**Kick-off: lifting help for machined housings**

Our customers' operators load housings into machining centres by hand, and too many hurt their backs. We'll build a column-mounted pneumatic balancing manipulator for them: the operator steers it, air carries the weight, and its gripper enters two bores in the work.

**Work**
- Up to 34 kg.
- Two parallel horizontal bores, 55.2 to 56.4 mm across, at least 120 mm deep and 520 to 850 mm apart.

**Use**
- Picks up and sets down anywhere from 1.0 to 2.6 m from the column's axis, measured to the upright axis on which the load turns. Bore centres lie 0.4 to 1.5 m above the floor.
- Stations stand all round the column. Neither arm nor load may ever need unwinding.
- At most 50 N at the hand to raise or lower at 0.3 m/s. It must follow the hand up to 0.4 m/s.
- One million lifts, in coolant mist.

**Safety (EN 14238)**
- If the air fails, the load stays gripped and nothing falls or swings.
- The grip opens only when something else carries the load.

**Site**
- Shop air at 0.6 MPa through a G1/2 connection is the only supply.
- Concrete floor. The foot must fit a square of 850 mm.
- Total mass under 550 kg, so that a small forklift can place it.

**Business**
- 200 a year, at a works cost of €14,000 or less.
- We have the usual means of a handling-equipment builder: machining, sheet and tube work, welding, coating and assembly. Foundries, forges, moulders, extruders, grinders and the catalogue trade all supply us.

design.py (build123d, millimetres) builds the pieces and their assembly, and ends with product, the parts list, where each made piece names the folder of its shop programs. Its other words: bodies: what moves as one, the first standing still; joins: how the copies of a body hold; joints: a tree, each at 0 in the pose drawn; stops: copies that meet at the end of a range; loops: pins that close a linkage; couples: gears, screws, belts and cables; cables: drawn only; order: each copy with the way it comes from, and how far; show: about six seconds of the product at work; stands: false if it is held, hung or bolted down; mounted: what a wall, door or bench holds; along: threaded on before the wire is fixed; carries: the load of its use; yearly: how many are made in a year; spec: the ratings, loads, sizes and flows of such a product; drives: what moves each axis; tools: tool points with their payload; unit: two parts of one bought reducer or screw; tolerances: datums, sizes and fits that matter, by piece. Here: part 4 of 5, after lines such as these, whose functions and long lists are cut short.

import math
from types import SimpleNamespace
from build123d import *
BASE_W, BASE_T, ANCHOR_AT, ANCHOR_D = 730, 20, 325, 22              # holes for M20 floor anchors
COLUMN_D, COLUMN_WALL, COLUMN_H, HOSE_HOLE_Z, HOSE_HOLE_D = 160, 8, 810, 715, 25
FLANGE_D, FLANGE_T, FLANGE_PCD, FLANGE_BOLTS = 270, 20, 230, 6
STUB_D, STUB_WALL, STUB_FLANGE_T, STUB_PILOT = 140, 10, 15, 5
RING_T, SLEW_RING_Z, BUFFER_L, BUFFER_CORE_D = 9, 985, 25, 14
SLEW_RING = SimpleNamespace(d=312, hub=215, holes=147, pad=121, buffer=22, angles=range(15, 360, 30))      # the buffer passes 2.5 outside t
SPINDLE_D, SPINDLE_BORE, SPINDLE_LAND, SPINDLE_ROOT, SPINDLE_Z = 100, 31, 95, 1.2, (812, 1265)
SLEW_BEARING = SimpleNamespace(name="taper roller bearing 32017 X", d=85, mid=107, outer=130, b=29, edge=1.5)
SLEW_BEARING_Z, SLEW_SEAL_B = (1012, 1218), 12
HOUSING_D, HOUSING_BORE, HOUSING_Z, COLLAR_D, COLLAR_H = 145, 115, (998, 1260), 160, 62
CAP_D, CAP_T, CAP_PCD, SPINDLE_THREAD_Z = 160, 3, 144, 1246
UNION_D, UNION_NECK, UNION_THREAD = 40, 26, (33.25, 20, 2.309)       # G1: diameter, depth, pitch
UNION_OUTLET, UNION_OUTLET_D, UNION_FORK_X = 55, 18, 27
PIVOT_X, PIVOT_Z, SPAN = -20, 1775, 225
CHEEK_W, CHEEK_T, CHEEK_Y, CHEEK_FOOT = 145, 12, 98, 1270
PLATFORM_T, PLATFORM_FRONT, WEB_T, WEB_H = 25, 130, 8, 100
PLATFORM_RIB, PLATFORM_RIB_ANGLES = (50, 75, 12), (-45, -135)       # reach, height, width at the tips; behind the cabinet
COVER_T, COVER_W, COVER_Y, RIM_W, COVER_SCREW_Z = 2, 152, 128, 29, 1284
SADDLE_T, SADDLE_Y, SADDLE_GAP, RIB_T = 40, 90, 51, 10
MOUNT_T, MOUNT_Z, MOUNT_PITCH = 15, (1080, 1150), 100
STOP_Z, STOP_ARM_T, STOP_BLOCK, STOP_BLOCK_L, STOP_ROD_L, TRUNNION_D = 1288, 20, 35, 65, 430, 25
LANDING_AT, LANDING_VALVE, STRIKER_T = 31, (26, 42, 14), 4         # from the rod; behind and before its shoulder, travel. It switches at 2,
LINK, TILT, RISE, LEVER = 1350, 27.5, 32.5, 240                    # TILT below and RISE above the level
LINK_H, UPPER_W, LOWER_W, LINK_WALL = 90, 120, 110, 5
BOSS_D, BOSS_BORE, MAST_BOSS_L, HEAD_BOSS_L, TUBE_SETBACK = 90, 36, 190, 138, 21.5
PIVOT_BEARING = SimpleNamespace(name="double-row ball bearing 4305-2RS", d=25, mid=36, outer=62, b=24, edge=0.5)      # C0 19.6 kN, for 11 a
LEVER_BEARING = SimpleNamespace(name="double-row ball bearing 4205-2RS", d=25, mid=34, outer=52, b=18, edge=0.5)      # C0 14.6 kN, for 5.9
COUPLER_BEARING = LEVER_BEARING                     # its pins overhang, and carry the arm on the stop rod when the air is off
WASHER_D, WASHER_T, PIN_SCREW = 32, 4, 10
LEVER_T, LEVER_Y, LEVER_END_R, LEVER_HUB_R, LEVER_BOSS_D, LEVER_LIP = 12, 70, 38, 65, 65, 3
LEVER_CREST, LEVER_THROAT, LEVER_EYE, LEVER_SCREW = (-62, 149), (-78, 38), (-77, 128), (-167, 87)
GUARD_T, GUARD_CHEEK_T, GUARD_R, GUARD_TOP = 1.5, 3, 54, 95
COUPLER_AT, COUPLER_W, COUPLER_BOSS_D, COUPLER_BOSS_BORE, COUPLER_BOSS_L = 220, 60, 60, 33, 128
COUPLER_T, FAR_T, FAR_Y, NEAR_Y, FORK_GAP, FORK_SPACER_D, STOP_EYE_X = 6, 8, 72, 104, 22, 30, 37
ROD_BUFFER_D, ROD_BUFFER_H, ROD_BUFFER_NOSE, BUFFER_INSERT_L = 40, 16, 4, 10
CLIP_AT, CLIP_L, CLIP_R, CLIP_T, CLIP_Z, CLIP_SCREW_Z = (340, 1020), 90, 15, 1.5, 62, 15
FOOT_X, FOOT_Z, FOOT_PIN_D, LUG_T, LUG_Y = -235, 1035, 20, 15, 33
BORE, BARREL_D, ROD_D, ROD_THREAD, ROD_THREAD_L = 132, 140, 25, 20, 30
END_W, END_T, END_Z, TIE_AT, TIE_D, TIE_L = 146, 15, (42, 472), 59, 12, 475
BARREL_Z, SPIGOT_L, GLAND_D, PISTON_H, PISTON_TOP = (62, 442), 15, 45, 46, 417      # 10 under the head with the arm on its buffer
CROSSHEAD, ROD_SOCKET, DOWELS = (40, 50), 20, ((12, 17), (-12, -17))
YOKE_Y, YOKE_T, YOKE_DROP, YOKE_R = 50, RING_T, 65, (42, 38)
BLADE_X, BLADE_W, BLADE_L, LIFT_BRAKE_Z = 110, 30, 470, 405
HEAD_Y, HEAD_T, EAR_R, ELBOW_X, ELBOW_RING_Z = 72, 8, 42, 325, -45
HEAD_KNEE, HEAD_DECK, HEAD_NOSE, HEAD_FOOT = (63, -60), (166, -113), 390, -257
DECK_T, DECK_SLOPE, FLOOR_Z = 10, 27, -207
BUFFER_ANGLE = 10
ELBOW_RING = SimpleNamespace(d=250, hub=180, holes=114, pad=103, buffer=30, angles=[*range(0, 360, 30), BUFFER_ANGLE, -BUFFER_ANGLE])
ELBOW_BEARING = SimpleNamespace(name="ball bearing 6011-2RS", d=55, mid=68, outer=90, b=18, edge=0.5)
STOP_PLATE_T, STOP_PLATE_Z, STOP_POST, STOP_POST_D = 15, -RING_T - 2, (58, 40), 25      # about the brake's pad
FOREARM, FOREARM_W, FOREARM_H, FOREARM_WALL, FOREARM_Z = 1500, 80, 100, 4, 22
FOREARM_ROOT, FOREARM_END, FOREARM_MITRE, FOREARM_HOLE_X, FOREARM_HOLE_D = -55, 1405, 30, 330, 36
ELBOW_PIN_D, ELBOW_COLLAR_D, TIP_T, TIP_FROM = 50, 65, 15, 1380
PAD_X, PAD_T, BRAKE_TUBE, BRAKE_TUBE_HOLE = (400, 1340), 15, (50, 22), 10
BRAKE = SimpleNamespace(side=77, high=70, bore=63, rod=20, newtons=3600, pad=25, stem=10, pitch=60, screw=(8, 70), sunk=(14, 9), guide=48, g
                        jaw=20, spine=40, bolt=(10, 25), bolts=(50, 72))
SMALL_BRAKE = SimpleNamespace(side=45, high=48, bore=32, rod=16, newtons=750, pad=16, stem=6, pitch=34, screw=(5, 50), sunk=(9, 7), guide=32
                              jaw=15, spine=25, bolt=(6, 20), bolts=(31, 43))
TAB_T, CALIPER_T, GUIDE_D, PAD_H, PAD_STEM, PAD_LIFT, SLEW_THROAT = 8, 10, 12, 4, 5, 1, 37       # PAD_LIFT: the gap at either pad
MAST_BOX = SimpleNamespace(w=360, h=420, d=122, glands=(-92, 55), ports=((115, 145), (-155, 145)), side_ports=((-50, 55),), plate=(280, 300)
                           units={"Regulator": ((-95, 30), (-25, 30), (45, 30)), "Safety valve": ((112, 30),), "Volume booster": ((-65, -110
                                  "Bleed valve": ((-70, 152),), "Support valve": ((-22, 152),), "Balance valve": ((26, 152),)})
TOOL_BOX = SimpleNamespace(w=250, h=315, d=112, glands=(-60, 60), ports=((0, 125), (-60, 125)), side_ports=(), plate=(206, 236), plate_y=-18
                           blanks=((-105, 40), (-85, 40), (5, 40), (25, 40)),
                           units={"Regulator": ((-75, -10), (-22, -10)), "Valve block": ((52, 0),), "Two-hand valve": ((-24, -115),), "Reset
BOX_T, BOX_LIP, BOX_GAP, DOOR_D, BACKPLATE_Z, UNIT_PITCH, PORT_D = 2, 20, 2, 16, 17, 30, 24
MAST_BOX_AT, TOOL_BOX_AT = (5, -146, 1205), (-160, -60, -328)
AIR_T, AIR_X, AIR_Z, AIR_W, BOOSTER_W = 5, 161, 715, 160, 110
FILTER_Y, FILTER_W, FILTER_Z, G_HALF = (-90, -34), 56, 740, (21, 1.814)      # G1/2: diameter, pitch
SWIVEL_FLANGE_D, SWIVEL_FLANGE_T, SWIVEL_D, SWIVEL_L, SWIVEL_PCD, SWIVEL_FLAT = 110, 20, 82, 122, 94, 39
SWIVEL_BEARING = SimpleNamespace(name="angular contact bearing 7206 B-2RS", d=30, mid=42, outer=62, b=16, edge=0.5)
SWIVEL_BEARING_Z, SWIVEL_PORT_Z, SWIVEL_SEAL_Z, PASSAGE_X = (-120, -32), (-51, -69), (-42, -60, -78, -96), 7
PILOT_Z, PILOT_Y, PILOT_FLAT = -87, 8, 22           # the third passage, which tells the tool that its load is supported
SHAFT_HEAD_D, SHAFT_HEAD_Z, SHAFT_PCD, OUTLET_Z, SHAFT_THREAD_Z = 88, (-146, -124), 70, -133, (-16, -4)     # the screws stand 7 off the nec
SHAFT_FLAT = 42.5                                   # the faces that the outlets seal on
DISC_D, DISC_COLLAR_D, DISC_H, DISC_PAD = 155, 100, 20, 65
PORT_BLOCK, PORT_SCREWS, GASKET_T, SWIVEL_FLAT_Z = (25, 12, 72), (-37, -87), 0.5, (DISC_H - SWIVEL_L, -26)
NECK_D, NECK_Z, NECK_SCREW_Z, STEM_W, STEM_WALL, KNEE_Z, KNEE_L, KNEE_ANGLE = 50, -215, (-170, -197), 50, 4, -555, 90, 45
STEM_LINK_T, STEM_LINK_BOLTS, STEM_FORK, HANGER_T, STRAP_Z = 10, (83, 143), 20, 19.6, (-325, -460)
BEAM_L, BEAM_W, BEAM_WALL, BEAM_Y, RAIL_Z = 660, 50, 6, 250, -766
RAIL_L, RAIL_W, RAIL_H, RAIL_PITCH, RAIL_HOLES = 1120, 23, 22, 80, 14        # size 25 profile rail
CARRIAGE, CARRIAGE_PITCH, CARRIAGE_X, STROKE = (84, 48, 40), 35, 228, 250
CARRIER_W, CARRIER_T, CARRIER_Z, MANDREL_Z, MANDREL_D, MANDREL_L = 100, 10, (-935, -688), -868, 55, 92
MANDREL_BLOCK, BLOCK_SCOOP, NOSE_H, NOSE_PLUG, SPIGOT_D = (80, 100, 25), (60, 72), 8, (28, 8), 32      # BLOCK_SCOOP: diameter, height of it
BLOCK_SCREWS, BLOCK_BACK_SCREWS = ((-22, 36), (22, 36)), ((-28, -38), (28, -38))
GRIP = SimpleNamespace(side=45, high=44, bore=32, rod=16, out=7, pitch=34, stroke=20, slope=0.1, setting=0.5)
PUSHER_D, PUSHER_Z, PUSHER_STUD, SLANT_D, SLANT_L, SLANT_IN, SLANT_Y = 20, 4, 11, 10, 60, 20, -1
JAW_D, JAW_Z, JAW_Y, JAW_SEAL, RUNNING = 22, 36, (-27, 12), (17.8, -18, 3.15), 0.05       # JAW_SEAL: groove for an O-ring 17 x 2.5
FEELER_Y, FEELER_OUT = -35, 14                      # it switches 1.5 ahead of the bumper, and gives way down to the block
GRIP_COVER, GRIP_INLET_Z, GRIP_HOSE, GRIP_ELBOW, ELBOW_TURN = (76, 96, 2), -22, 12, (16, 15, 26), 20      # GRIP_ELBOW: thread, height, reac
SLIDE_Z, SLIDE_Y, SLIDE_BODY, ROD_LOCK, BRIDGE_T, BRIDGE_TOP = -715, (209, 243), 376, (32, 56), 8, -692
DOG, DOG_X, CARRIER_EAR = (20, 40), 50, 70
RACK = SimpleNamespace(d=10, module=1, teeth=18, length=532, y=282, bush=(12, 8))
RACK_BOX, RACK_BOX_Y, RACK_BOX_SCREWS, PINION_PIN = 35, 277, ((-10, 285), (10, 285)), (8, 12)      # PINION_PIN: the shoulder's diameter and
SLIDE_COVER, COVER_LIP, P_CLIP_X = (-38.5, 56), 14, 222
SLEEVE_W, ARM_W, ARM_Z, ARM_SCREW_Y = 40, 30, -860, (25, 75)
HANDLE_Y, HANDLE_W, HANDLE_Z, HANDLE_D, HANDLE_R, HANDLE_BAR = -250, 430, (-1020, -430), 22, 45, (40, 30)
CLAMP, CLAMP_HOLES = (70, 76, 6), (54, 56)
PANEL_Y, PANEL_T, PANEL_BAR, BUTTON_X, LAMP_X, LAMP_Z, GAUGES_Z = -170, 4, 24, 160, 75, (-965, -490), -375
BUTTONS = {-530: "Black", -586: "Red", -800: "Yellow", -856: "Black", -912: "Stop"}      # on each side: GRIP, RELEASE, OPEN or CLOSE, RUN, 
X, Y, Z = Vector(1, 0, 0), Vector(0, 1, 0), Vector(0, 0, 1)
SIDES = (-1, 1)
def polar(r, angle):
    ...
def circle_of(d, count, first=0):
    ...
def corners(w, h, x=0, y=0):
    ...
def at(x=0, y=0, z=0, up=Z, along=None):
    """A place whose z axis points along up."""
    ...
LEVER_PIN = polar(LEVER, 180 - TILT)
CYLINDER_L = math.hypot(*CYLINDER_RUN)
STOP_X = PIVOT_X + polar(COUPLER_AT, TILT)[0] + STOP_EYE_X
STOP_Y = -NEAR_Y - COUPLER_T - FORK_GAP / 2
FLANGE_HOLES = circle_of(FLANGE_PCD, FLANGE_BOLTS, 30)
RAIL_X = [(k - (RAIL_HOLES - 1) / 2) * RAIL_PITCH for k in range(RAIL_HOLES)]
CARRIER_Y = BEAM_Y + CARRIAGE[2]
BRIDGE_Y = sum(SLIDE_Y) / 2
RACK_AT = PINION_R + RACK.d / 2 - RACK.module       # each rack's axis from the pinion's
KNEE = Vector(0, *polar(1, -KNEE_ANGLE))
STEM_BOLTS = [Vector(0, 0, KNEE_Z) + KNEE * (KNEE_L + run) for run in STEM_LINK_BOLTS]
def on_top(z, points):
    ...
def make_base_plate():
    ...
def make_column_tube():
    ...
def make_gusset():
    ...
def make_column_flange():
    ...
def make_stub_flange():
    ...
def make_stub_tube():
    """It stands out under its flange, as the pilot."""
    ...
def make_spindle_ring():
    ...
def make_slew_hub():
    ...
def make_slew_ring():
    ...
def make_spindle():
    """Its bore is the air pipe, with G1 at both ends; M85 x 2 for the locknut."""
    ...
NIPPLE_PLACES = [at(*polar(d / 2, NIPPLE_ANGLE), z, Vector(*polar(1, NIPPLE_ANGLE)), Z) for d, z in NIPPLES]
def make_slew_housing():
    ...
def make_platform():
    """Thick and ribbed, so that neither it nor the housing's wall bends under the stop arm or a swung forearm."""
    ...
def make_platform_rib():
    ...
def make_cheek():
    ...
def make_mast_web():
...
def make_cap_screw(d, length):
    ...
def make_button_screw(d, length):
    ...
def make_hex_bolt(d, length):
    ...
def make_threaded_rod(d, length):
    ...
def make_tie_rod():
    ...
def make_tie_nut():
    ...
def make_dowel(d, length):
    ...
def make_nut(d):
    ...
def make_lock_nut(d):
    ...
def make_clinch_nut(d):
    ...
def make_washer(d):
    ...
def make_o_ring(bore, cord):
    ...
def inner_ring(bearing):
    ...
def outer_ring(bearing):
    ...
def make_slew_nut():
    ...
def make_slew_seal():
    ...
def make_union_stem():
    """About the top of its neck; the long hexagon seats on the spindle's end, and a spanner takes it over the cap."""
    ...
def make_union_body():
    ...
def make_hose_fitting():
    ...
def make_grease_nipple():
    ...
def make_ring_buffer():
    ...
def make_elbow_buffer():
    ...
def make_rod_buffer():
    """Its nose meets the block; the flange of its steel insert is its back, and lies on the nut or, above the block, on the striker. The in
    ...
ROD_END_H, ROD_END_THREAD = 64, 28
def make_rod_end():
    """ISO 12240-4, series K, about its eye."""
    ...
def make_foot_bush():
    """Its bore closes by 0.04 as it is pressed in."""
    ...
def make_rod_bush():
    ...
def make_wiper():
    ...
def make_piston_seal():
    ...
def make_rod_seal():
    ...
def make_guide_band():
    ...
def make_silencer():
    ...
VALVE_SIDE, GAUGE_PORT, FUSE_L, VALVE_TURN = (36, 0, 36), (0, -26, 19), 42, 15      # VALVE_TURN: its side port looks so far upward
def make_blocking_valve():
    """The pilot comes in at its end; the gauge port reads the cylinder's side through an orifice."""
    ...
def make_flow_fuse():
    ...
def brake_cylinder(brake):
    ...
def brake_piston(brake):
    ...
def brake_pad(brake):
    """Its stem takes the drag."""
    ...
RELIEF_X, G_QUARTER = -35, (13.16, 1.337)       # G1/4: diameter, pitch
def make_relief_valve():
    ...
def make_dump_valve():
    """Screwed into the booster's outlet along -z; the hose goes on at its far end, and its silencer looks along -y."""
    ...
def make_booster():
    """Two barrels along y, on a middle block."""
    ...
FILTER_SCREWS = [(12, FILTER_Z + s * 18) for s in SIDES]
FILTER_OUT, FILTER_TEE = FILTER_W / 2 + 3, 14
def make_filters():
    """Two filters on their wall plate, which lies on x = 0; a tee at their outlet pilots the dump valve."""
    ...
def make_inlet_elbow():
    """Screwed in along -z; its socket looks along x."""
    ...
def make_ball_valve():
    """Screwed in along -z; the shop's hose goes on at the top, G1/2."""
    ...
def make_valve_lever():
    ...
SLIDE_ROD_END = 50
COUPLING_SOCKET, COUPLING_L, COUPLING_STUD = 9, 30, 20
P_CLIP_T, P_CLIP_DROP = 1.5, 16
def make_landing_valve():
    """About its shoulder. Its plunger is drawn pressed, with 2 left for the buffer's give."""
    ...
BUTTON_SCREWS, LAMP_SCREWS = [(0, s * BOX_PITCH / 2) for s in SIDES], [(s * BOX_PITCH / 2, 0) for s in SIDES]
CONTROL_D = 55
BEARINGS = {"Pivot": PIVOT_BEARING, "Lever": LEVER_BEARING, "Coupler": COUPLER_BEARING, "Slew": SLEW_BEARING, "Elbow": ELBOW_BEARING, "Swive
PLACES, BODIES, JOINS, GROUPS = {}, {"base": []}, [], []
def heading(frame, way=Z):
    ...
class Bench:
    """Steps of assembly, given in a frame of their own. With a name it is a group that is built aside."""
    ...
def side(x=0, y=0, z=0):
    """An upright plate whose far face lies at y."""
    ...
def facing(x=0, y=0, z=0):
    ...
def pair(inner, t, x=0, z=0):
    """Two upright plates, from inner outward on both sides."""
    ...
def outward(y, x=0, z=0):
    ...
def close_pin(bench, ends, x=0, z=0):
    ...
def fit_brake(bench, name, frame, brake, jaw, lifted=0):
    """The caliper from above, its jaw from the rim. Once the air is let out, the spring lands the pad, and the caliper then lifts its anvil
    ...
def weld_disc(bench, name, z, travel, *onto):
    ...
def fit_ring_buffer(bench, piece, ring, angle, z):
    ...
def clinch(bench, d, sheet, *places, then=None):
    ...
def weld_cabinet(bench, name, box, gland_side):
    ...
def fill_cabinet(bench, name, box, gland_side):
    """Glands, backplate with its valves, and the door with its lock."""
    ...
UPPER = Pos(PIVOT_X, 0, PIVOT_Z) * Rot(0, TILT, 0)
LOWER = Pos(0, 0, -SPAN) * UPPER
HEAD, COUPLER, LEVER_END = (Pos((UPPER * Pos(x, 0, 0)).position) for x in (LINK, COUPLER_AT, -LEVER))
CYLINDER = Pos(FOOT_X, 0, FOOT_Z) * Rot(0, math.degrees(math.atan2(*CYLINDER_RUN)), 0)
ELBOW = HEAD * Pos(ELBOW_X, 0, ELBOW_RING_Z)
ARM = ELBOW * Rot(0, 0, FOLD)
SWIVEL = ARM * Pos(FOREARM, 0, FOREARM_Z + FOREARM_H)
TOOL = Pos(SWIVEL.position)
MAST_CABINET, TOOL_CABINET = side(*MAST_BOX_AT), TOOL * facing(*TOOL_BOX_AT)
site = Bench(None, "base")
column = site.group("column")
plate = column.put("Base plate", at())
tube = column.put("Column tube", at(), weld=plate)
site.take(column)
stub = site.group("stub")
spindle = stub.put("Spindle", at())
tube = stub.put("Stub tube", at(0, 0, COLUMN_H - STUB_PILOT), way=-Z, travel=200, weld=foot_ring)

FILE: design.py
weld_disc(stub, "Slew", SLEW_RING_Z, 300, tube, spindle)
stub.put("Stub flange", at(0, 0, COLUMN_H), way=-Z, weld=tube)
stub.put("Hose fitting", at(0, 0, SPINDLE_Z[0], -Z), travel=30)
site.take(stub, Z, 60)
fit_ring_buffer(site, "Ring buffer", SLEW_RING, 45, SLEW_RING_Z)

air = site.group("air unit")
AIR = Pos(-AIR_X - BOOSTER_W / 2, 0, AIR_Z)
FILTERS = Pos(-AIR_X - BOOSTER_W, 0, FILTER_Z)
INLET = FILTERS * at(-FILTER_OUT, FILTER_Y[0] - FILTER_W / 2, 0, -Y, -Z)
VALVE = INLET * at(32, 0, 30, X, -Y)
air.put("Air bracket", at(0, 0, COLUMN_H - FLANGE_T, -Z, -X))
air.put("Booster", AIR, way=-X)
air.screws("Cap screw M8x16", *[at(AIR_T - AIR_X, y, z, X) for y, z in AIR_SCREWS])
DUMP = AIR * at(0, 0, -BOOSTER_W / 2, -Z, -X)
air.put("Dump valve", DUMP, travel=20)
air.put("Relief valve", AIR * at(RELIEF_X, 0, -BOOSTER_W / 2, -Z), travel=20)
air.put("Filters", FILTERS, way=-X)
air.screws("Cap screw M6x12", *[at(-AIR_X - BOOSTER_W - 3, y, z, -X) for y, z in FILTER_SCREWS])
air.put("Inlet elbow", INLET, travel=30)
inlet_valve = air.unit(VALVE, ("Ball valve", None), ("Valve lever", "inlet valve"), travel=30)
site.take(air, -X)
seat = COLUMN_H + STUB_FLANGE_T
for s in SIDES:
    half, aside = [(x, y) for x, y in FLANGE_HOLES if y * s > 0], Y * s * BASE_W / 2
    under = [at(x, y, COLUMN_H - FLANGE_T - AIR_T * (x < -COLUMN_D / 2), -Z) for x, y in half]
    site.screws("Washer M12", *on_top(seat, half), then=aside)
    site.screws("Hex bolt M12x60", *on_top(seat + WASHER[12][2], half), then=aside)
    site.screws("Washer M12", *under, then=aside)
    site.screws("Lock nut M12", *[place * Pos(0, 0, WASHER[12][2]) for place in under], then=aside)

# mast, on two taper roller bearings
SLEW_BRAKE = at(0, SLEW_RING.pad, SLEW_RING_Z, Z, Y)
deck = HOUSING_Z[1] + PLATFORM_T
mast = site.group("mast", "mast")
housing = mast.put("Slew housing", at())
platform = mast.put("Platform", at(0, 0, HOUSING_Z[1]), weld=housing)
for angle in PLATFORM_RIB_ANGLES:
    mast.put("Platform rib", Rot(0, 0, angle) * side(0, RIB_T / 2), way=Vector(*polar(1, angle), -1).normalized(), weld=(housing, platform))
mast.put("Slew brake tab", SLEW_BRAKE * Pos(0, 0, BRAKE.gap), way=Y, weld=housing)
saddle = mast.put("Saddle", at(0, 0, FOOT_Z - SADDLE_T / 2), way=-X, weld=housing)
mast.put("Saddle rib", side(0, RIB_T / 2), way=Vector(-1, 0, 0.1).normalized(), weld=(housing, saddle))
mast.put("Cabinet mount", *[at(0, 0, z) for z in MOUNT_Z], way=-Y, travel=100, weld=housing)
web = mast.put("Mast web", at(PIVOT_X - CHEEK_W / 2, 0, deck, X, Y), way=Z, weld=platform)
stop_arm = mast.put("Stop arm", side(0, STOP_ARM_T - CHEEK_Y), weld=platform)
for s, place, post in zip(SIDES, pair(CHEEK_Y, CHEEK_T, PIVOT_X, PIVOT_Z), outward(CHEEK_Y + CHEEK_T, PIVOT_X, COVER_SCREW_Z)):
    cheek = mast.put("Cheek", place, way=Y * s, weld=(platform, web, stop_arm) if s < 0 else (platform, web))
    mast.put("Cover post", post, weld=cheek)
mast.put("Grease nipple", *NIPPLE_PLACES, travel=15)
cone, _ = mast.bearing("Slew", at(0, 0, SLEW_BEARING_Z[0]), "base", "mast", housing, -Z, 60)
JOINS.append([cone, spindle, "press"])
mast.put("Slew seal", at(0, 0, HOUSING_Z[0]), way=-Z, press=housing)
site.take(mast, Z, 300)

site.put("Slew spacer", at(0, 0, (sum(SLEW_BEARING_Z) + SLEW_BEARING.b) / 2), travel=830)
turret = site.seen("mast")
turret.bearing("Slew", at(0, 0, SLEW_BEARING_Z[1]), "base", "mast", housing, Z, 650)
site.put("Slew nut", at(0, 0, SLEW_BEARING_Z[1] + SLEW_BEARING.b), travel=620)
cap = turret.group("slew cap")
plate = cap.put("Slew cap", at(0, 0, deck))
cap.put("Union fork", at(UNION_FORK_X, 0, deck + CAP_T, X, Y), way=Z, weld=plate)
turret.take(cap, Z, 580)
turret.screws("Button screw M5x10", *on_top(deck + CAP_T, circle_of(CAP_PCD, 3)))
site.unit(at(0, 0, SPINDLE_Z[1] + UNION_NECK), ("Union stem", None), ("Union body", "mast"), travel=620)
brakes = [fit_brake(turret, "slew brake", SLEW_BRAKE, BRAKE, "Slew jaw")]


def build_link(name, frame):
    link = Bench(f"{name.lower()} link", f"{name.lower()} link", frame)
    tube = link.put(f"{name} tube", at(up=X, along=Y))
    seats = [(link.put("Mast boss", side(), way=-X, weld=tube), 0, MAST_BOSS_L, "Pivot", "mast"),
             (link.put("Head boss", side(LINK), way=X, weld=tube), LINK, HEAD_BOSS_L, "Pivot", "head"),
             (link.put("Coupler boss", side(COUPLER_AT), travel=140, weld=tube), COUPLER_AT, COUPLER_BOSS_L, "Coupler", "coupler")]
    if name == "Upper":
        lever = link.seen(link.body, Pos(frame.position))
        plates = [lever.put("Lever plate", place, way=Y * s, weld=seats[0][0]) for s, place in zip(SIDES, pair(LEVER_Y, LEVER_T))]
        ends = outward(LEVER_BEARING_Y, -LEVER)
        eyes = [link.put("Lever boss", place, travel=30, weld=plate) for plate, place in zip(plates, ends)]
        link.put("Lever spacer", *outward(YOKE_Y + YOKE_T, -LEVER), travel=30, body="piston")
        for eye, place in zip(eyes, ends):
            link.bearing("Lever", place, "piston", None, eye)
    for seat, x, length, joint, carried in seats:
        link.put(f"{carried.title()} spacer", side(x), travel=length, body=carried)
        for place in outward(length / 2 - BEARINGS[joint].b, x):
            link.bearing(joint, place, carried, None, seat)
    return link


def fit_pivot(bench, pin, boss_length, half, z=0, way=Z):
    for place in outward(boss_length / 2, 0, z):
        bench.put("Pivot spacer", place, way=way, travel=130)
    bench.put(pin, side(0, 0, z), travel=2 * half + 10)
    close_pin(bench, (-half, half), 0, z)


lower = build_link("Lower", LOWER)
for x in CLIP_AT:
    lower.put("Hose clip", at(x, -LOWER_W / 2 - CLIP_T, 0, Y, Z), way=Z, travel=60)
    lower.screws("Cap screw M5x8", at(x, -LOWER_W / 2 - CLIP_T, CLIP_SCREW_Z, -Y))
pivots = site.seen("mast", Pos(PIVOT_X, 0, PIVOT_Z))
for link, z in ((lower, -SPAN), (build_link("Upper", UPPER), 0)):
    site.take(link, Z, 400)
    fit_pivot(pivots, "Mast pin", MAST_BOSS_L, CHEEK_Y + CHEEK_T, z, -X)

# elbow head
head = Bench("head", "head", HEAD)
elbow_housing = head.put("Elbow housing", at(ELBOW_X, 0, ELBOW_RING_Z))
floor = head.put("Head floor", at(ELBOW_X, 0, FLOOR_Z - DECK_T), way=-Z, weld=elbow_housing)
roof = head.put("Head deck", at(ELBOW_X, 0, HEAD_DECK[1] - DECK_T - 1), travel=100, weld=elbow_housing)
for s, place in zip(SIDES, pair(HEAD_Y, HEAD_T)):
    head.put("Head plate", place, way=Y * s, weld=(floor, roof))
hub_bench = head.seen("head", ELBOW)
weld_disc(hub_bench, "Elbow", 0, 60, elbow_housing)
hub_bench.bearing("Elbow", at(0, 0, -ELBOW_BEARING.b - 2), "forearm", None, elbow_housing)
hub_bench.put("Elbow spacer", at(0, 0, ELBOW_NUT_Z / 2 - 1), way=-Z, travel=200, body="forearm")
hub_bench.bearing("Elbow", at(0, 0, ELBOW_NUT_Z), "forearm", None, elbow_housing, -Z, 80)
elbow_buffers = [fit_ring_buffer(hub_bench, "Elbow buffer", ELBOW_RING, angle, 0) for angle in (BUFFER_ANGLE, -BUFFER_ANGLE)]     # both set for the whole swing
site.take(head, X, 150)
for z in (0, -SPAN):
    fit_pivot(site.seen("head", HEAD), "Head pin", HEAD_BOSS_L, HEAD_Y + HEAD_T, z, Z if z == 0 else -Z)

# coupler and stop rod
coupler, rows = site.seen("coupler", COUPLER), (0, -SPAN)
coupler.put("Coupler pin", *[side(0, sum(COUPLER_PIN_Y) / 2, z) for z in rows], travel=230)
coupler.put("Far spacer", *[at(0, COUPLER_BOSS_L / 2, z, Y) for z in rows])
coupler.put("Far coupler", side(0, FAR_Y + FAR_T), way=Y)
coupler.put("Near spacer", *[side(0, -COUPLER_BOSS_L / 2, z) for z in rows], travel=90)
coupler.put("Near coupler", side(0, -NEAR_Y))
coupler.put("Fork spacer", *[side(0, -NEAR_Y - COUPLER_T, z) for z in rows])
STOP_EYE = COUPLER * Pos(STOP_EYE_X, STOP_Y, -SPAN)
raised = (PIVOT_X + polar(COUPLER_AT, RISE)[0] + STOP_EYE_X, PIVOT_Z - SPAN + polar(COUPLER_AT, RISE)[1])
STOP_TRAVEL = math.dist(raised, (STOP_X, STOP_Z)) - (STOP_EYE.position.Z - STOP_Z)
stop = Bench("stop rod", "stop rod", Pos(STOP_X, STOP_Y, 0))
shank = STOP_EYE.position.Z - ROD_END_H
stop.put("Rod end", at(0, 0, STOP_EYE.position.Z))
stop.put(f"Threaded rod M16x{STOP_ROD_L}", at(0, 0, shank + ROD_END_THREAD - 4), way=-Z, travel=30)
stop.put("Nut M16", at(0, 0, shank, -Z), travel=STOP_ROD_L)
stop.put("Eye sleeve", side(0, FORK_GAP / 2, STOP_EYE.position.Z), body="coupler")
high, low = STOP_Z + STOP_BLOCK / 2, STOP_Z - STOP_BLOCK / 2 - STOP_TRAVEL      # the lower buffer is set for the whole lift
stop.put("Nut M16", at(0, 0, high + ROD_BUFFER_H + STRIKER_T), way=-Z, travel=380)
stop.put("Striker", at(0, 0, high + ROD_BUFFER_H), way=-Z, travel=370)
rod_buffers = [stop.put("Rod buffer", at(0, 0, high), way=-Z, travel=360)]
stop_block = stop.put("Stop block", side(0, STOP_BLOCK_HOLE, STOP_Z), way=-Z, travel=340, body="stop block")
stop.put("Landing valve", at(0, -LANDING_AT, STOP_Z - STOP_BLOCK / 2), way=-Z, travel=60, body="stop block")
rod_buffers.append(stop.put("Rod buffer", at(0, 0, low, -Z), travel=90))
stop.put("Nut M16", at(0, 0, low - ROD_BUFFER_H, -Z), travel=80)
site.take(stop, -Y, 80)
trunnion = at(STOP_X, STOP_Y + STOP_BLOCK_HOLE + TRUNNION_L, STOP_Z, Y)
site.put("Pin washer", trunnion, travel=20, body="stop block")
site.screws(f"Button screw M{PIN_SCREW}x20", trunnion * Pos(0, 0, WASHER_T), body="stop block")
coupler.put("Near coupler", side(0, COUPLER_PIN_Y[0] + COUPLER_T))
for z in rows:
    close_pin(coupler, COUPLER_PIN_Y, 0, z)
coupler.put("Pin washer", side(STOP_EYE_X, COUPLER_PIN_Y[0], -SPAN), travel=20)
coupler.screws("Button screw M10x50", side(STOP_EYE_X, COUPLER_PIN_Y[0] - WASHER_T, -SPAN))
coupler.screws("Lock nut M10", at(STOP_EYE_X, -NEAR_Y, -SPAN, Y))

# lift cylinder
LIFT_BRAKE = side(BLADE_X, YOKE_Y, LIFT_BRAKE_Z)
cylinder = Bench("lift cylinder", "barrel", CYLINDER)
fork = cylinder.group("cylinder fork")
plate = fork.put("Cylinder plate", at(0, 0, END_Z[0]))
lugs = fork.put("Foot lug", *pair(LUG_Y, LUG_T), way=-Z, weld=plate)
for lug, place in zip(lugs, outward(LUG_Y + LUG_T)):
    fork.put("Foot bush", place, travel=30, press=lug)
cylinder.take(fork)
stretched = {"in_place": "opened"}
plug = cylinder.group("cylinder foot", frame=Pos(0, 0, END_Z[0] + END_T))
plug.put("Cylinder foot", at())
plug.put("O ring 127x3", at(0, 0, BARREL_Z[0] - END_Z[0] - END_T + 6 + END_SEAL[1] / 2), words=stretched)
plug.put("Silencer", at(0, 0, -10, -Z), travel=20)
cylinder.take(plug, Z, 50)
barrel = cylinder.put("Barrel", at(0, 0, BARREL_Z[0]))
rod_foot = ROD_SHOULDER - ROD_L
ram = cylinder.group("piston", "piston", Pos(0, 0, rod_foot - PISTON_H))
piston = ram.put("Piston", at())
ram.put("Piston seal", at(0, 0, PISTON_SEAL[1]), words=stretched)
ram.put("Guide band", at(0, 0, PISTON_BAND[1] + 0.15), words={"in_place": "wound"})
ram.put("Piston rod", at(0, 0, PISTON_H))
cylinder.take(ram, Z, 80)
top_end = cylinder.group("cylinder head", frame=Pos(0, 0, BARREL_Z[1]))
cylinder_head = top_end.put("Cylinder head", at())
top_end.put("O ring 127x3", at(0, 0, -6 - END_SEAL[1] / 2), words=stretched)
top_end.put("Rod seal", at(0, 0, ROD_SEAL[1] + ROD_SEAL[2], -Z), words=stretched)
top_end.put("Rod bush", at(0, 0, HEAD_H + END_T - WIPER[1] - ROD_BUSH[1]), press=cylinder_head)
top_end.put("Wiper", at(0, 0, HEAD_H + END_T - WIPER[1]), press=cylinder_head)
cylinder.take(top_end, Z, 440)
crown = cylinder.group("cylinder crown")
plate = crown.put("Cylinder plate", at(0, 0, END_Z[1]))
crown.put("Lift brake tab", LIFT_BRAKE * Pos(0, 0, BRAKE.gap), way=X, weld=plate)
cylinder.take(crown, Z, 490)
ties = corners(2 * TIE_AT, 2 * TIE_AT)
cylinder.put("Tie rod", *on_top(END_Z[1] + END_T + 15, ties), travel=TIE_L)
cylinder.screws("Tie nut", *on_top(END_Z[1] + END_T, ties), *[at(x, y, END_Z[0], -Z) for x, y in ties])
PORT = at(0, SPOT_FACE[1] - BARREL_D / 2, BARREL_Z[1] + HEAD_H / 2, -Y, X) * Rot(0, 0, VALVE_TURN)
cylinder.put("Blocking valve", PORT, travel=30)
FUSE = PORT * at(*VALVE_SIDE, X)
cylinder.put("Flow fuse", FUSE, travel=20)
yoke = cylinder.seen("piston", CYLINDER)
crosshead = yoke.put("Crosshead", side(0, 0, CROSSHEAD_Z), way=Z)
yoke.put("Dowel 8x20", *[place for x, z in DOWELS for place in outward(YOKE_Y + YOKE_T - 20, x, CROSSHEAD_Z + z)], travel=20, press=crosshead)
near, far = pair(YOKE_Y, YOKE_T, 0, CYLINDER_L)
yoke.put("Yoke plate", near, way=-Y)
blade = yoke.put("Brake blade", far, way=Y)
yoke.put("Pin washer", *outward(YOKE_Y + YOKE_T, 0, CROSSHEAD_Z), travel=20)
yoke.screws(f"Button screw M{PIN_SCREW}x25", *outward(YOKE_Y + YOKE_T + WASHER_T, 0, CROSSHEAD_Z))
brakes.append(fit_brake(cylinder, "lift brake", LIFT_BRAKE, BRAKE, "Brake jaw"))
site.take(cylinder, -X, 300)
foot = site.seen("mast", Pos(FOOT_X, 0, FOOT_Z))
foot.put("Foot pin", side(), travel=2 * SADDLE_Y + 10)
close_pin(foot, (-SADDLE_Y, SADDLE_Y))
lever_end = site.seen("piston", LEVER_END)
lever_end.put("Yoke spacer", side(0, YOKE_Y), way=Z)
lever_end.put("Lever pin", side(), travel=180)
close_pin(lever_end, (-LEVER_Y - LEVER_T, LEVER_Y + LEVER_T))

# guard, covers and cabinet
guard = Bench("lever guard", "upper link", LEVER_END)
strip = guard.put("Guard strip", at(0, 0, GUARD_R))
for s, cheek in zip(SIDES, guard.put("Guard cheek", *pair(LEVER_Y - GUARD_CHEEK_T, GUARD_CHEEK_T), way=-Z, weld=strip)):
    clinch(guard, 6, cheek, at(LEVER_SCREW[0] - LEVER_PIN[0], s * (LEVER_Y - GUARD_CHEEK_T), LEVER_SCREW[1] - LEVER_PIN[1], Y * -s), then=Z * -GUARD_R)
site.take(guard, Z, 130)
site.seen("upper link", Pos(UPPER.position)).screws("Button screw M6x20", *outward(LEVER_Y + LEVER_T, *LEVER_SCREW))
for s, place, screw in zip(SIDES, pair(COVER_Y, COVER_T, PIVOT_X, PIVOT_Z), outward(COVER_Y + COVER_T, PIVOT_X, COVER_SCREW_Z)):
    cover = turret.group("far cover" if s > 0 else "near cover")
    plate = cover.put("Cover plate", place)
    cover.put("Cover rim", at(PIVOT_X - COVER_W / 2, s * (COVER_Y - RIM_W / 2), PIVOT_Z, X, Z), way=Y * -s, weld=plate)
    turret.take(cover, Y * s, 60)
    turret.screws("Hex bolt M6x10", screw)      # a spanner reaches it behind the cabinet
cabinet = Bench("mast cabinet", "mast", MAST_CABINET)
weld_cabinet(cabinet, "Mast", MAST_BOX, 1)
site.take(cabinet, -Y, 60)
cabinet = site.seen("mast", MAST_CABINET)
cabinet.screws("Cap screw M8x16", *on_top(BOX_T, MOUNT_SCREWS))
door_joints = fill_cabinet(cabinet, "Mast", MAST_BOX, 1)

# forearm
ELBOW_BRAKE = at(-ELBOW_RING.pad, 0, 0, Z, -X)
middle = FOREARM_Z + FOREARM_H / 2
forearm = Bench("forearm", "forearm", ARM)
tube = forearm.put("Forearm tube", at(0, 0, middle, X, Y))
root = forearm.put("Root plate", ELBOW_BRAKE * Pos(0, 0, BRAKE.gap), way=-Z, weld=tube)
forearm.put("Stop post", *[ELBOW_BRAKE * at(x, y, BRAKE.gap, -Z) for x, y in STOP_POSTS], weld=root)
forearm.put("Elbow pin", at(), way=-Z, travel=130, weld=(tube, root))
forearm.put("Root cap", at(FOREARM_ROOT, 0, middle, -X, -Y), weld=tube)
forearm.put("Tip cap", at(FOREARM_END, 0, middle, Vector(polar(1, FOREARM_MITRE)[0], 0, -polar(1, FOREARM_MITRE)[1]), Y), weld=tube)
forearm.put("Tip plate", at(FOREARM, 0, FOREARM_Z + FOREARM_H), weld=tube)
for s in SIDES:
    forearm.put("Forearm pad", at(PAD_X[0], 0, middle, X, Y * s), way=Y * s, glue=tube)
forearm.put("Small grommet", at(BRAKE_TUBE[0], -FOREARM_W / 2, middle + BRAKE_TUBE[1], -Y), travel=10)
site.take(forearm, Z, 220)
arm = site.seen("forearm", ARM)
arm.put("Elbow nut", at(0, 0, ELBOW_NUT_Z, -Z), travel=70)
brakes.append(fit_brake(arm, "elbow brake", ELBOW_BRAKE, BRAKE, "Brake jaw"))
elbow_stop = arm.seen("forearm", ARM * ELBOW_BRAKE)
stop_plate = elbow_stop.put("Stop plate", at(0, 0, STOP_PLATE_Z - STOP_PLATE_T), words={"path": [heading(elbow_stop.frame, way) for way in (Z * -25, X * 130)]})
elbow_stop.screws("Cap screw M12x45", *on_top(BRAKE.gap + TAB_T, STOP_POSTS))

# stem and swivel
SWIVEL_BRAKE = at(0, -DISC_PAD, -SWIVEL_L, -Z, -Y)
tool = Bench("tool", "tool", TOOL)
stem = tool.group("stem")
upright = stem.put("Stem tube", at())
knee = stem.put("Stem knee", at(0, 0, KNEE_Z, -KNEE, X), way=KNEE, weld=upright)
for x in (-STEM_FORK / 2 - STEM_LINK_T, STEM_FORK / 2):
    stem.put("Stem link", at(x, KNEE.Y * KNEE_L, KNEE_Z + KNEE.Z * KNEE_L, X, KNEE), way=KNEE, weld=knee)
collar = stem.put("Stem collar", at(0, 0, NECK_Z - TAB_T), weld=upright)
neck = stem.put("Stem neck", at(), weld=collar)
stem.put("Stem flange", SWIVEL_BRAKE * Pos(0, 0, SMALL_BRAKE.gap), way=Z, weld=neck)
stem.screws("Button screw M6x8", *NECK_SCREWS)
tool.take(stem)
shaft = tool.group("swivel shaft")
shaft.put("Swivel shaft", at())
shaft.screws("Plug", *[at(s * PASSAGE_X, 0, SHAFT_HEAD_Z[0], -Z) for s in SIDES])
shaft.put("Fitting", *[at(s * SHAFT_FLAT, 0, OUTLET_Z, X * s) for s in SIDES], travel=20)
shaft.screws("Small plug", at(0, PILOT_Y, SHAFT_HEAD_Z[0], -Z))
shaft.put("Pilot fitting", at(0, SHAFT_FLAT, OUTLET_Z, Y), travel=20)
tool.take(shaft, Z, 30)
tool.screws("Countersunk screw M6x30", *on_top(SHAFT_HEAD_Z[1], circle_of(SHAFT_PCD, 4, 45)))
tool.put("O ring 26x2.5", *[at(0, 0, z) for z in SWIVEL_SEAL_Z], words=stretched)
body = Bench("swivel housing", "forearm", SWIVEL)
swivel_housing = body.put("Swivel housing", at())
for z, way in zip(SWIVEL_BEARING_Z, (-Z, Z)):
    body.bearing("Swivel", at(0, 0, z), "tool", None, swivel_housing, way)
body.put("Swivel disc", at(0, 0, -SWIVEL_L), way=-Z)
body.screws("Set screw M6x8", *[at(*polar(SWIVEL_D / 2 + 8, a), 12 - SWIVEL_L, Vector(*polar(1, a)), Z) for a in DISC_SCREWS])
body.put("Port gasket", at(-SWIVEL_FLAT, 0, 0, -X, -Y))
body.put("Port block", at(-SWIVEL_FLAT - GASKET_T - PORT_BLOCK[1] / 2, 0, 0, Z, Y), way=-X)
PORT_FACE = -SWIVEL_FLAT - GASKET_T - PORT_BLOCK[1]
body.screws("Countersunk screw M5x20", *[at(PORT_FACE, 0, z, -X) for z in PORT_SCREWS])
body.put("Small fitting", *[at(PORT_FACE, 0, z, -X) for z in SWIVEL_PORT_Z], travel=20)
body.put("Pilot fitting", at(0, SWIVEL_FLAT, PILOT_Z, Y), travel=20)
tool.take(body, Z, 130)
tool.put("Swivel nut", at(0, 0, SWIVEL_BEARING_Z[1] + SWIVEL_BEARING.b), travel=30)
brakes.append(fit_brake(tool, "swivel brake", SWIVEL_BRAKE, SMALL_BRAKE, "Swivel jaw", PAD_LIFT))      # it hangs, and its anvil brushes the disc

cabinet = Bench("tool cabinet", "tool", TOOL_CABINET)
shell = weld_cabinet(cabinet, "Tool", TOOL_BOX, -1)
cabinet.seen("tool", TOOL).put("Cabinet bar", *[at(TOOL_BOX_AT[0] + TOOL_BOX.w / 2, 0, z, X, Y) for z in STRAP_Z], weld=shell)
door_joints += fill_cabinet(cabinet, "Tool", TOOL_BOX, -1)
tool.take(cabinet, -X, 100)
for z in STRAP_Z:
    tool.put("Stem strap", at(STEM_W / 2, 0, z, X, Y), clamp=upright)
    tool.screws("Cap screw M6x65", *[at(STEM_W / 2 + STRAP_T, s * STRAP_PITCH / 2, z, X) for s in SIDES])

# gripper
gripper = tool.group("gripper")
beam = gripper.put("Beam", at(0, BEAM_Y - BEAM_W / 2, RAIL_Z, X, -Z))
hanger = gripper.put("Hanger", at(-HANGER_T / 2, 0, 0, X, Y), way=-Y, weld=beam)
gripper.put("Handle sleeve", at(0, 0, ARM_Z, Y, X), way=-Z, weld=hanger)
gripper.put("Bridge", *[at(s * SLIDE_BODY / 2, BRIDGE_Y, SLIDE_Z, X * s, Y * s) for s in SIDES], way=Z, weld=beam)
gripper.put("Beam plug", *[at(s * BEAM_L / 2, BEAM_Y - BEAM_W / 2, RAIL_Z, X * s) for s in SIDES], travel=20, press=beam)
SLIDES = {"left": (-1, SLIDE_Y[1]), "right": (1, SLIDE_Y[0])}
slide_drives = {}
for hand, (s, y) in SLIDES.items():
    nose = at(s * SLIDE_BODY / 2, y, SLIDE_Z, X * s)
    slide_drives[hand] = gripper.unit(nose, ("Slide cylinder", None), ("Slide rod", f"{hand} mandrel"), way=X * -s, travel=650)
    gripper.put("Nose nut", nose * Pos(0, 0, BRIDGE_T), travel=70)
for hand, (s, y) in SLIDES.items():
    socket_x = SLIDE_BODY / 2 + SLIDE_ROD_END - COUPLING_SOCKET
    for piece, x in (("Rod nut", socket_x - 5), ("Rod coupling", socket_x), ("Rod nut", CARRIAGE_X + DOG_X - DOG[0] / 2 - 5)):
        gripper.put(piece, at(s * x, y, SLIDE_Z, X * s), travel=30, body=f"{hand} mandrel")
    gripper.put("Dog", facing(s * (CARRIAGE_X + DOG_X), CARRIER_Y, SLIDE_Z), way=X * s, travel=30, body=f"{hand} mandrel")
_, *carriages = gripper.unit(facing(0, BEAM_Y, RAIL_Z), ("Rail", None), *[("Carriage", f"{hand} mandrel", Pos(-s * CARRIAGE_X, 0, 0)) for hand, (s, _) in SLIDES.items()])
rail_screw = lambda x: at(x, BEAM_Y + RAIL_H - 9, RAIL_Z, Y)
gripper.screws("Cap screw M6x20", *[rail_screw(x) for x in RAIL_X if abs(x) < BEAM_L / 2], aside={carriage: [s * STROKE, 0, 0] for s, carriage in zip(SIDES, carriages)})
for s, place in zip(SIDES, (facing(0, BEAM_Y - 8, RAIL_Z), side(0, BEAM_Y, RAIL_Z))):
    gripper.put("Rail end", place, way=-Y, travel=20)
    gripper.screws("Cap screw M6x20", *[rail_screw(s * x) for x in RAIL_X[-2:]])
    gripper.put("Bumper", at(s * BUMPER_X, BEAM_Y, RAIL_Z, Y), travel=20)
    gripper.screws("Button screw M8x10", at(s * BUMPER_X, BEAM_Y - 8, RAIL_Z + EAR_SCREW_Z, -Y))
block_z = RAIL_Z - BEAM_W / 2 - GUARD_BLOCK[1] / 2
gripper.put("Guard block", facing(0, BEAM_BACK, block_z), way=-Z, travel=15)
gripper.screws("Cap screw M6x40", *[at(s * 25, BEAM_Y - BEAM_W / 2, block_z - GUARD_BLOCK[1] / 2, -Z) for s in SIDES])
PINION, DOG_FACE = at(0, PINION_Y, SLIDE_Z, Y), CARRIAGE_X + DOG_X - DOG[0] / 2
gearing = gripper.group("rack box")
rack_box = gearing.put("Rack box", at(0, RACK_BOX_Y, SLIDE_Z))
gearing.put("Rack bush", *[at(s * (RACK_BOX / 2 - RACK.bush[1]), RACK.y, SLIDE_Z + t * RACK_AT, X * s) for s in SIDES for t in SIDES], travel=15, press=rack_box)
pinion = gearing.put("Pinion", PINION * Pos(0, 0, 0.1), travel=25, body="pinion")
gearing.put("Pinion pin", PINION, travel=35)
racks = [gearing.put("Rack", at(s * DOG_FACE, RACK.y, SLIDE_Z - s * RACK_AT, X * -s, Z * s), way=X * s, travel=300, body=f"{hand} mandrel") for hand, (s, _) in SLIDES.items()]
gripper.take(gearing, Y, 50)
gripper.screws("Cap screw M6x40", *[at(x, y, block_z - GUARD_BLOCK[1] / 2, -Z) for x, y in RACK_BOX_SCREWS])
for hand, (s, _) in SLIDES.items():
    gripper.screws("Cap screw M5x30", at(s * (DOG_FACE + DOG[0]), RACK.y, SLIDE_Z - s * RACK_AT, X * s), body=f"{hand} mandrel")
carriers, mandrels, grips = [], [], []

for hand, (s, _) in SLIDES.items():
    slide, face = gripper.seen(f"{hand} mandrel", TOOL * facing(s * CARRIAGE_X, CARRIER_Y)), CARRIER_T + MANDREL_BLOCK[2]
    carriers.append(slide.put("Carrier", at() if s < 0 else at(0, 0, CARRIER_T, -Z, -X), way=Z))
    slide.screws("Cap screw M6x16", *on_top(CARRIER_T, corners(CARRIAGE_PITCH, CARRIAGE_PITCH, 0, RAIL_Z)))
    slide.screws("Cap screw M5x20", *on_top(CARRIER_T, [(-s * DOG_X, SLIDE_Z + y) for y in DOG_SCREWS]))
    slide.put("Bumper", at(0, SLIDE_Z, CARRIER_T), travel=20)
    axis = slide.seen(slide.body, slide.frame * Pos(0, MANDREL_Z, 0))
    axis.put("Mandrel block", at(0, 0, CARRIER_T))
    axis.screws("Countersunk screw M6x35", *on_top(face, BLOCK_SCREWS))
    axis.screws("Cap screw M6x20", *[at(x, y, 0, -Z) for x, y in BLOCK_BACK_SCREWS])
    probe, pushed = axis.group(f"{hand} probe", frame=Pos(0, 0, face)), f"{hand} pusher"
    mandrels.append(probe.put("Mandrel", at()))
    probe.put("Pusher bush", at(0, 0, -SPIGOT_H), way=-Z, travel=45, press=mandrels[-1])
    pusher = probe.put("Pusher", at(0, 0, PUSHER_Z), way=-Z, travel=40, body=pushed)
    jaw = probe.group(f"{hand} jaw", f"{hand} jaw", at(0, 0, JAW_Z, Y, X))
    jaw.put("Grip jaw", at())
    jaw.put("O ring 17x2.5", at(0, 0, JAW_SEAL[1] + JAW_SEAL[2] / 2), words=stretched)
    probe.take(jaw, -Y, 50)
    probe.put("Slant pin", at(*(Vector(0, SLANT_Y, PUSHER_Z) - SLANT * SLANT_IN), SLANT), body=pushed, press=pusher,
              words={"path": [heading(probe.frame, way) for way in (SLANT * 66, Z * 50)]})
    probe.put("Mandrel nose", at(0, 0, MANDREL_L), travel=20, press=mandrels[-1])
    axis.take(probe, Z, 50)
    axis.put("Plunger", at(-MANDREL_BLOCK[0] / 2, 0, CARRIER_T + MANDREL_BLOCK[2] / 2, -X), travel=35)
    axis.unit(at(0, FEELER_Y, 0), ("Part sensor", None), ("Feeler", f"{hand} feeler"), way=-Z, travel=55)
    unit = axis.unit(at(), ("Grip cylinder", None), ("Grip piston", pushed), way=-Z, travel=20)
    back = -GRIP.high - GRIP_COVER[2]
    cover = axis.group(f"{hand} grip cover", frame=Pos(0, 0, back))
    cover.put("Grip cover", at())
    inlet = at(0, GRIP_COVER[1] / 2, GRIP_INLET_Z - back, Y, -Z) * Rot(0, 0, s * ELBOW_TURN)
    cover.put("Hose elbow", inlet, travel=15)
    cover.put("Elbow lock nut", inlet * at(0, 0, -GRIP_COVER[2], -Z), travel=12)
    axis.take(cover, -Z, 50)
    axis.screws("Cap screw M5x55", *[at(x, y, back, -Z) for x, y in GRIP_SCREWS])
    grips.append(SimpleNamespace(hand=hand, on=slide.body, unit=unit, frame=probe.frame, back=axis.frame, inlet=cover.frame * inlet))
    slide.put("Skid", at(0, CARRIER_Z[0] - 3, CARRIER_T / 2, Y, -Z), way=-Y, travel=70)
    slide.screws("Button screw M5x12", *[at(x, CARRIER_Z[0] - 3, CARRIER_T / 2, -Y) for x in SKID_SCREWS])
closing_stops = []
for hand, (s, _) in SLIDES.items():
    closing = gripper.group(f"{hand} stop bar", frame=Pos(0, BEAM_BACK + GUARD_BLOCK[2], block_z))
    closing_stops.append(closing.put("Hex bolt M8x45", at(s * (CARRIAGE_X - CARRIER_W / 2 - HEX_HEAD[8]), 0, 0, X * s)))
    closing.put("Nut M8", at(s * (GUARD_BLOCK[0] / 2 + STOP_BAR_L), 0, 0, X * s), way=X * -s, travel=30)
    closing.put("Stop bar", at(s * GUARD_BLOCK[0] / 2, 0, -s * STOP_BAR_T / 2, Z * s, X * s), way=X * -s, travel=30)
    gripper.take(closing, Y, 80)
    gripper.screws("Cap screw M6x20", *[at(s * (GUARD_BLOCK[0] / 2 + STOP_BAR_FOOT), BEAM_BACK + GUARD_BLOCK[2] + y, block_z, X * s) for y in STOP_BAR_SCREWS])
LIP_Y, LIP_Z = BRIDGE_Y + P_CLIP_AT[0], BRIDGE_TOP + P_CLIP_AT[1]
lid = gripper.group("slide cover")
clinch(lid, 4, lid.put("Slide cover", at(0, BRIDGE_Y, BRIDGE_TOP, Z, Y)), *[at(s * P_CLIP_X, LIP_Y + 2, LIP_Z, Y) for s in SIDES])
lid.put("P clip", *[side(s * P_CLIP_X, LIP_Y, LIP_Z) for s in SIDES], travel=20)
lid.screws("Button screw M4x8", *[side(s * P_CLIP_X, LIP_Y - P_CLIP_T, LIP_Z) for s in SIDES])
gripper.take(lid, Z, 50)
gripper.screws("Button screw M4x8", *[at(s * BRIDGE_X, BRIDGE_Y, BRIDGE_TOP + 2) for s in SIDES])
gripper.put("Front guard", side(0, BEAM_BACK + GUARD_BLOCK[2] + 4, block_z), way=Y)
gripper.screws("Cap screw M6x12", *[at(x, BEAM_BACK + GUARD_BLOCK[2] + 4, block_z + z, Y) for x, z in GUARD_SCREWS])
tool.take(gripper, KNEE, 200)
grip = STEM_FORK / 2 + STEM_LINK_T
tool.screws("Hex bolt M12x55", *[at(grip, p.Y, p.Z, X) for p in STEM_BOLTS])
tool.screws("Lock nut M12", *[at(-grip, p.Y, p.Z, -X) for p in STEM_BOLTS])

# handle
arm_z = ARM_Z - (SLEEVE_W - ARM_W) / 2 + SLEEVE_WALL
reach = tool.group("handle arm")
tube = reach.put("Handle arm", at(0, 0, arm_z, Y, X))
reach.put("Nut bar", at(0, 0, arm_z - (ARM_W - NUT_BAR_T) / 2 + ARM_WALL, Y, X), travel=ARM_ROOT, weld=tube)
reach.put("Arm plate", side(0, ARM_END, arm_z), weld=tube)
tool.take(reach, -Y, 120)
tool.screws("Cap screw M8x16", *[at(0, y, ARM_Z - SLEEVE_W / 2, -Z) for y in ARM_SCREW_Y])
handle = tool.group("handle")
handle_bar = handle.put("Handle bar", at(0, HANDLE_Y, 0))
for s in SIDES:
    loop = handle.put("Handle loop", at(s * HANDLE_BAR[0] / 2, HANDLE_Y, HANDLE_Z[0], Y * -s, X * s), way=X * s, weld=handle_bar)
    handle.put("Panel post", *[at(s * BUTTON_X, HANDLE_Y + HANDLE_D / 2, z, Y) for z in HANDLE_Z], weld=loop)
handle.put("Bar plug", *[at(0, HANDLE_Y, z + s * 16, Z * s) for s, z in zip(SIDES, HANDLE_Z)], travel=20, press=handle_bar)
controls = handle.group("controls", frame=side(0, PANEL_Y))
controls.put("Panel", at(0, 0, -PANEL_T))
behind = lambda x, y, points: [at(x + u, y + v, -PANEL_T, -Z) for u, v in points]
for s in SIDES:
    for z, colour in BUTTONS.items():
        controls.unit(at(s * BUTTON_X, z), ("Stop box" if colour == "Stop" else "Button box", None), (f"{colour} button", None), travel=20)
        controls.screws("Button screw M4x12", *behind(s * BUTTON_X, z, BUTTON_SCREWS))
    for z in LAMP_Z:
        controls.unit(at(s * LAMP_X, z), ("Indicator box", None), *[("Indicator", None, Pos(t * 18, 0, CONTROL_D)) for t in SIDES], travel=20)
        controls.screws("Button screw M4x12", *behind(s * LAMP_X, z, LAMP_SCREWS))
controls.put("Gauge box", at(0, GAUGES_Z), travel=20)
controls.screws("Button screw M4x12", *behind(0, GAUGES_Z, [(s * LAMP_X, 0) for s in SIDES]))
handle.take(controls, Y, 110)
handle.screws("Button screw M6x16", *[at(x, PANEL_Y + PANEL_T, z, Y) for x, z in PANEL_POSTS])
tool.take(handle, -Y, 120)
front = HANDLE_Y - HANDLE_BAR[1] / 2
tool.put("Clamp plate", side(0, front, arm_z), clamp=handle_bar)
tool.screws("Cap screw M6x45", *[side(x, front - CLAMP[2], z) for x, z in corners(*CLAMP_HOLES, 0, arm_z)])
site.take(tool, -Z, 130)
site.seen("forearm", SWIVEL).screws("Cap screw M8x30", *on_top(TIP_T, circle_of(SWIVEL_PCD, 4, 45)))


def placed(piece, shape):
    return [place * shape for place in PLACES[piece]]


if __name__ == "__main__":
    assembly = Compound(children=[
        *placed("Base plate", make_base_plate()),  # Base plate
        *placed("Column tube", make_column_tube()),  # Column tube
        *placed("Gusset", make_gusset()),  # Gusset
        *placed("Column flange", make_column_flange()),  # Column flange
        *placed("Spindle", make_spindle()),  # Spindle
        *placed("Spindle ring", make_spindle_ring()),  # Spindle ring
        *placed("Stub tube", make_stub_tube()),  # Stub tube
        *placed("Slew hub", make_slew_hub()),  # Slew hub
        *placed("Slew ring", make_slew_ring()),  # Slew ring
        *placed("Stub flange", make_stub_flange()),  # Stub flange
        *placed("Hose fitting", make_hose_fitting()),  # Hose fitting
        *placed("Hex bolt M8x45", make_hex_bolt(8, 45)),  # Hex bolt M8x45
        *placed("Buffer core", make_buffer_core()),  # Buffer core
        *placed("Ring buffer", make_ring_buffer()),  # Ring buffer
        *placed("Washer M8", make_washer(8)),  # Washer M8
        *placed("Lock nut M8", make_lock_nut(8)),  # Lock nut M8
        *placed("Air bracket", make_air_bracket()),  # Air bracket
        *placed("Booster", make_booster()),  # Booster
        *placed("Dump valve", make_dump_valve()),  # Dump valve
        *placed("Relief valve", make_relief_valve()),  # Relief valve
        *placed("Cap screw M8x16", make_cap_screw(8, 16)),  # Cap screw M8x16
        *placed("Filters", make_filters()),  # Filters
        *placed("Cap screw M6x12", make_cap_screw(6, 12)),  # Cap screw M6x12
        *placed("Inlet elbow", make_inlet_elbow()),  # Inlet elbow
        *placed("Ball valve", make_ball_valve()),  # Ball valve
        *placed("Valve lever", make_valve_lever()),  # Valve lever
        *placed("Washer M12", make_washer(12)),  # Washer M12
        *placed("Hex bolt M12x60", make_hex_bolt(12, 60)),  # Hex bolt M12x60
        *placed("Lock nut M12", make_lock_nut(12)),  # Lock nut M12
        *placed("Slew housing", make_slew_housing()),  # Slew housing
        *placed("Platform", make_platform()),  # Platform
        *placed("Platform rib", make_platform_rib()),  # Platform rib
        *placed("Slew brake tab", make_slew_brake_tab()),  # Slew brake tab
        *placed("Saddle", make_saddle()),  # Saddle
        *placed("Saddle rib", make_saddle_rib()),  # Saddle rib
        *placed("Cabinet mount", make_cabinet_mount()),  # Cabinet mount
        *placed("Mast web", make_mast_web()),  # Mast web
        *placed("Stop arm", make_stop_arm()),  # Stop arm
        *placed("Cheek", make_cheek()),  # Cheek
        *placed("Cover post", make_cover_post()),  # Cover post
        *placed("Grease nipple", make_grease_nipple()),  # Grease nipple
        *placed("Slew inner ring", inner_ring(SLEW_BEARING)),  # Slew inner ring
        *placed("Slew outer ring", outer_ring(SLEW_BEARING)),  # Slew outer ring
        *placed("Slew seal", make_slew_seal()),  # Slew seal
        *placed("Slew spacer", make_slew_spacer()),  # Slew spacer
        *placed("Slew nut", make_slew_nut()),  # Slew nut
        *placed("Slew cap", make_slew_cap()),  # Slew cap
        *placed("Union fork", make_union_fork()),  # Union fork
        *placed("Button screw M5x10", make_button_screw(5, 10)),  # Button screw M5x10
        *placed("Union stem", make_union_stem()),  # Union stem
        *placed("Union body", make_union_body()),  # Union body
        *placed("Brake cylinder", brake_cylinder(BRAKE)),  # Brake cylinder
        *placed("Brake piston", brake_piston(BRAKE)),  # Brake piston
        *placed("Brake pad", brake_pad(BRAKE)),  # Brake pad
        *placed("Brake plate", make_brake_plate()),  # Brake plate
        *placed("Cap screw M8x70", make_cap_screw(8, 70)),  # Cap screw M8x70
        *placed("Guide sleeve", make_guide_sleeve()),  # Guide sleeve
        *placed("Cap screw M8x25", make_cap_screw(8, 25)),  # Cap screw M8x25
        *placed("Slew jaw", make_slew_jaw()),  # Slew jaw
        *placed("Cap screw M10x25", make_cap_screw(10, 25)),  # Cap screw M10x25
        *placed("Lower tube", make_lower_tube()),  # Lower tube
        *placed("Mast boss", make_mast_boss()),  # Mast boss
        *placed("Head boss", make_head_boss()),  # Head boss
        *placed("Coupler boss", make_coupler_boss()),  # Coupler boss
        *placed("Mast spacer", make_mast_spacer()),  # Mast spacer
        *placed("Pivot inner ring", inner_ring(PIVOT_BEARING)),  # Pivot inner ring
        *placed("Pivot outer ring", outer_ring(PIVOT_BEARING)),  # Pivot outer ring
        *placed("Head spacer", make_head_spacer()),  # Head spacer
        *placed("Coupler spacer", make_coupler_spacer()),  # Coupler spacer
        *placed("Coupler inner ring", inner_ring(COUPLER_BEARING)),  # Coupler inner ring
        *placed("Coupler outer ring", outer_ring(COUPLER_BEARING)),  # Coupler outer ring
        *placed("Hose clip", make_hose_clip()),  # Hose clip
        *placed("Cap screw M5x8", make_cap_screw(5, 8)),  # Cap screw M5x8
        *placed("Upper tube", make_upper_tube()),  # Upper tube
        *placed("Lever plate", make_lever_plate()),  # Lever plate
        *placed("Lever boss", make_lever_boss()),  # Lever boss
        *placed("Lever inner ring", inner_ring(LEVER_BEARING)),  # Lever inner ring
        *placed("Lever outer ring", outer_ring(LEVER_BEARING)),  # Lever outer ring
        *placed("Pivot spacer", make_pivot_spacer()),  # Pivot spacer
        *placed("Mast pin", make_mast_pin()),  # Mast pin
        *placed("Pin washer", make_pin_washer()),  # Pin washer
        *placed("Button screw M10x20", make_button_screw(10, 20)),  # Button screw M10x20
        *placed("Elbow housing", make_elbow_housing()),  # Elbow housing
        *placed("Head floor", make_head_floor()),  # Head floor
        *placed("Head deck", make_head_deck()),  # Head deck
        *placed("Head plate", make_head_plate()),  # Head plate
        *placed("Elbow hub", make_elbow_hub()),  # Elbow hub
        *placed("Elbow ring", make_elbow_ring()),  # Elbow ring
        *placed("Elbow inner ring", inner_ring(ELBOW_BEARING)),  # Elbow inner ring
        *placed("Elbow outer ring", outer_ring(ELBOW_BEARING)),  # Elbow outer ring
        *placed("Elbow spacer", make_elbow_spacer()),  # Elbow spacer
        *placed("Elbow buffer", make_elbow_buffer()),  # Elbow buffer
        *placed("Head pin", make_head_pin()),  # Head pin
        *placed("Coupler pin", make_coupler_pin()),  # Coupler pin
        *placed("Far spacer", make_far_spacer()),  # Far spacer
        *placed("Far coupler", make_far_coupler()),  # Far coupler
        *placed("Near spacer", make_near_spacer()),  # Near spacer
        *placed("Near coupler", make_near_coupler()),  # Near coupler
        *placed("Fork spacer", make_fork_spacer()),  # Fork spacer
        *placed("Rod end", make_rod_end()),  # Rod end
        *placed("Threaded rod M16x430", make_threaded_rod(16, 430)),  # Threaded rod M16x430
        *placed("Nut M16", make_nut(16)),  # Nut M16
        *placed("Eye sleeve", make_eye_sleeve()),  # Eye sleeve
        *placed("Rod buffer", make_rod_buffer()),  # Rod buffer
        *placed("Stop block", make_stop_block()),  # Stop block
        *placed("Striker", make_striker()),  # Striker
        *placed("Landing valve", make_landing_valve()),  # Landing valve
        *placed("Button screw M10x50", make_button_screw(10, 50)),  # Button screw M10x50
        *placed("Lock nut M10", make_lock_nut(10)),  # Lock nut M10
        *placed("Cylinder plate", make_cylinder_plate()),  # Cylinder plate
        *placed("Foot lug", make_foot_lug()),  # Foot lug
        *placed("Foot bush", make_foot_bush()),  # Foot bush
        *placed("Cylinder foot", make_cylinder_foot()),  # Cylinder foot
        *placed("O ring 127x3", make_o_ring(127, 3)),  # O ring 127x3
        *placed("Silencer", make_silencer()),  # Silencer
        *placed("Barrel", make_barrel()),  # Barrel
        *placed("Piston", make_piston()),  # Piston
        *placed("Piston seal", make_piston_seal()),  # Piston seal
        *placed("Guide band", make_guide_band()),  # Guide band
        *placed("Piston rod", make_piston_rod()),  # Piston rod
        *placed("Cylinder head", make_cylinder_head()),  # Cylinder head
        *placed("Rod seal", make_rod_seal()),  # Rod seal
        *placed("Rod bush", make_rod_bush()),  # Rod bush
        *placed("Wiper", make_wiper()),  # Wiper
        *placed("Lift brake tab", make_lift_brake_tab()),  # Lift brake tab
        *placed("Tie rod", make_tie_rod()),  # Tie rod
        *placed("Tie nut", make_tie_nut()),  # Tie nut
        *placed("Blocking valve", make_blocking_valve()),  # Blocking valve
        *placed("Flow fuse", make_flow_fuse()),  # Flow fuse
        *placed("Crosshead", make_crosshead()),  # Crosshead
        *placed("Dowel 8x20", make_dowel(8, 20)),  # Dowel 8x20
        *placed("Yoke plate", make_yoke_plate()),  # Yoke plate
        *placed("Brake blade", make_brake_blade()),  # Brake blade
        *placed("Button screw M10x25", make_button_screw(10, 25)),  # Button screw M10x25
        *placed("Brake jaw", make_brake_jaw()),  # Brake jaw
        *placed("Foot pin", make_foot_pin()),  # Foot pin
        *placed("Lever spacer", make_lever_spacer()),  # Lever spacer
        *placed("Yoke spacer", make_yoke_spacer()),  # Yoke spacer
        *placed("Lever pin", make_lever_pin()),  # Lever pin
        *placed("Guard strip", make_guard_strip()),  # Guard strip

        *placed("Guard cheek", make_guard_cheek()),  # Guard cheek
        *placed("Clinch nut M6", make_clinch_nut(6)),  # Clinch nut M6
        *placed("Button screw M6x20", make_button_screw(6, 20)),  # Button screw M6x20
        *placed("Cover plate", make_cover_plate()),  # Cover plate
        *placed("Cover rim", make_cover_rim()),  # Cover rim
        *placed("Hex bolt M6x10", make_hex_bolt(6, 10)),  # Hex bolt M6x10
        *placed("Mast shell", make_mast_shell()),  # Mast shell
        *placed("Mast gland end", make_mast_gland_end()),  # Mast gland end
        *placed("Mast plain end", make_mast_plain_end()),  # Mast plain end
        *placed("Backplate post", make_backplate_post()),  # Backplate post
        *placed("Clinch nut M4", make_clinch_nut(4)),  # Clinch nut M4
        *placed("Gland plate", make_gland_plate()),  # Gland plate
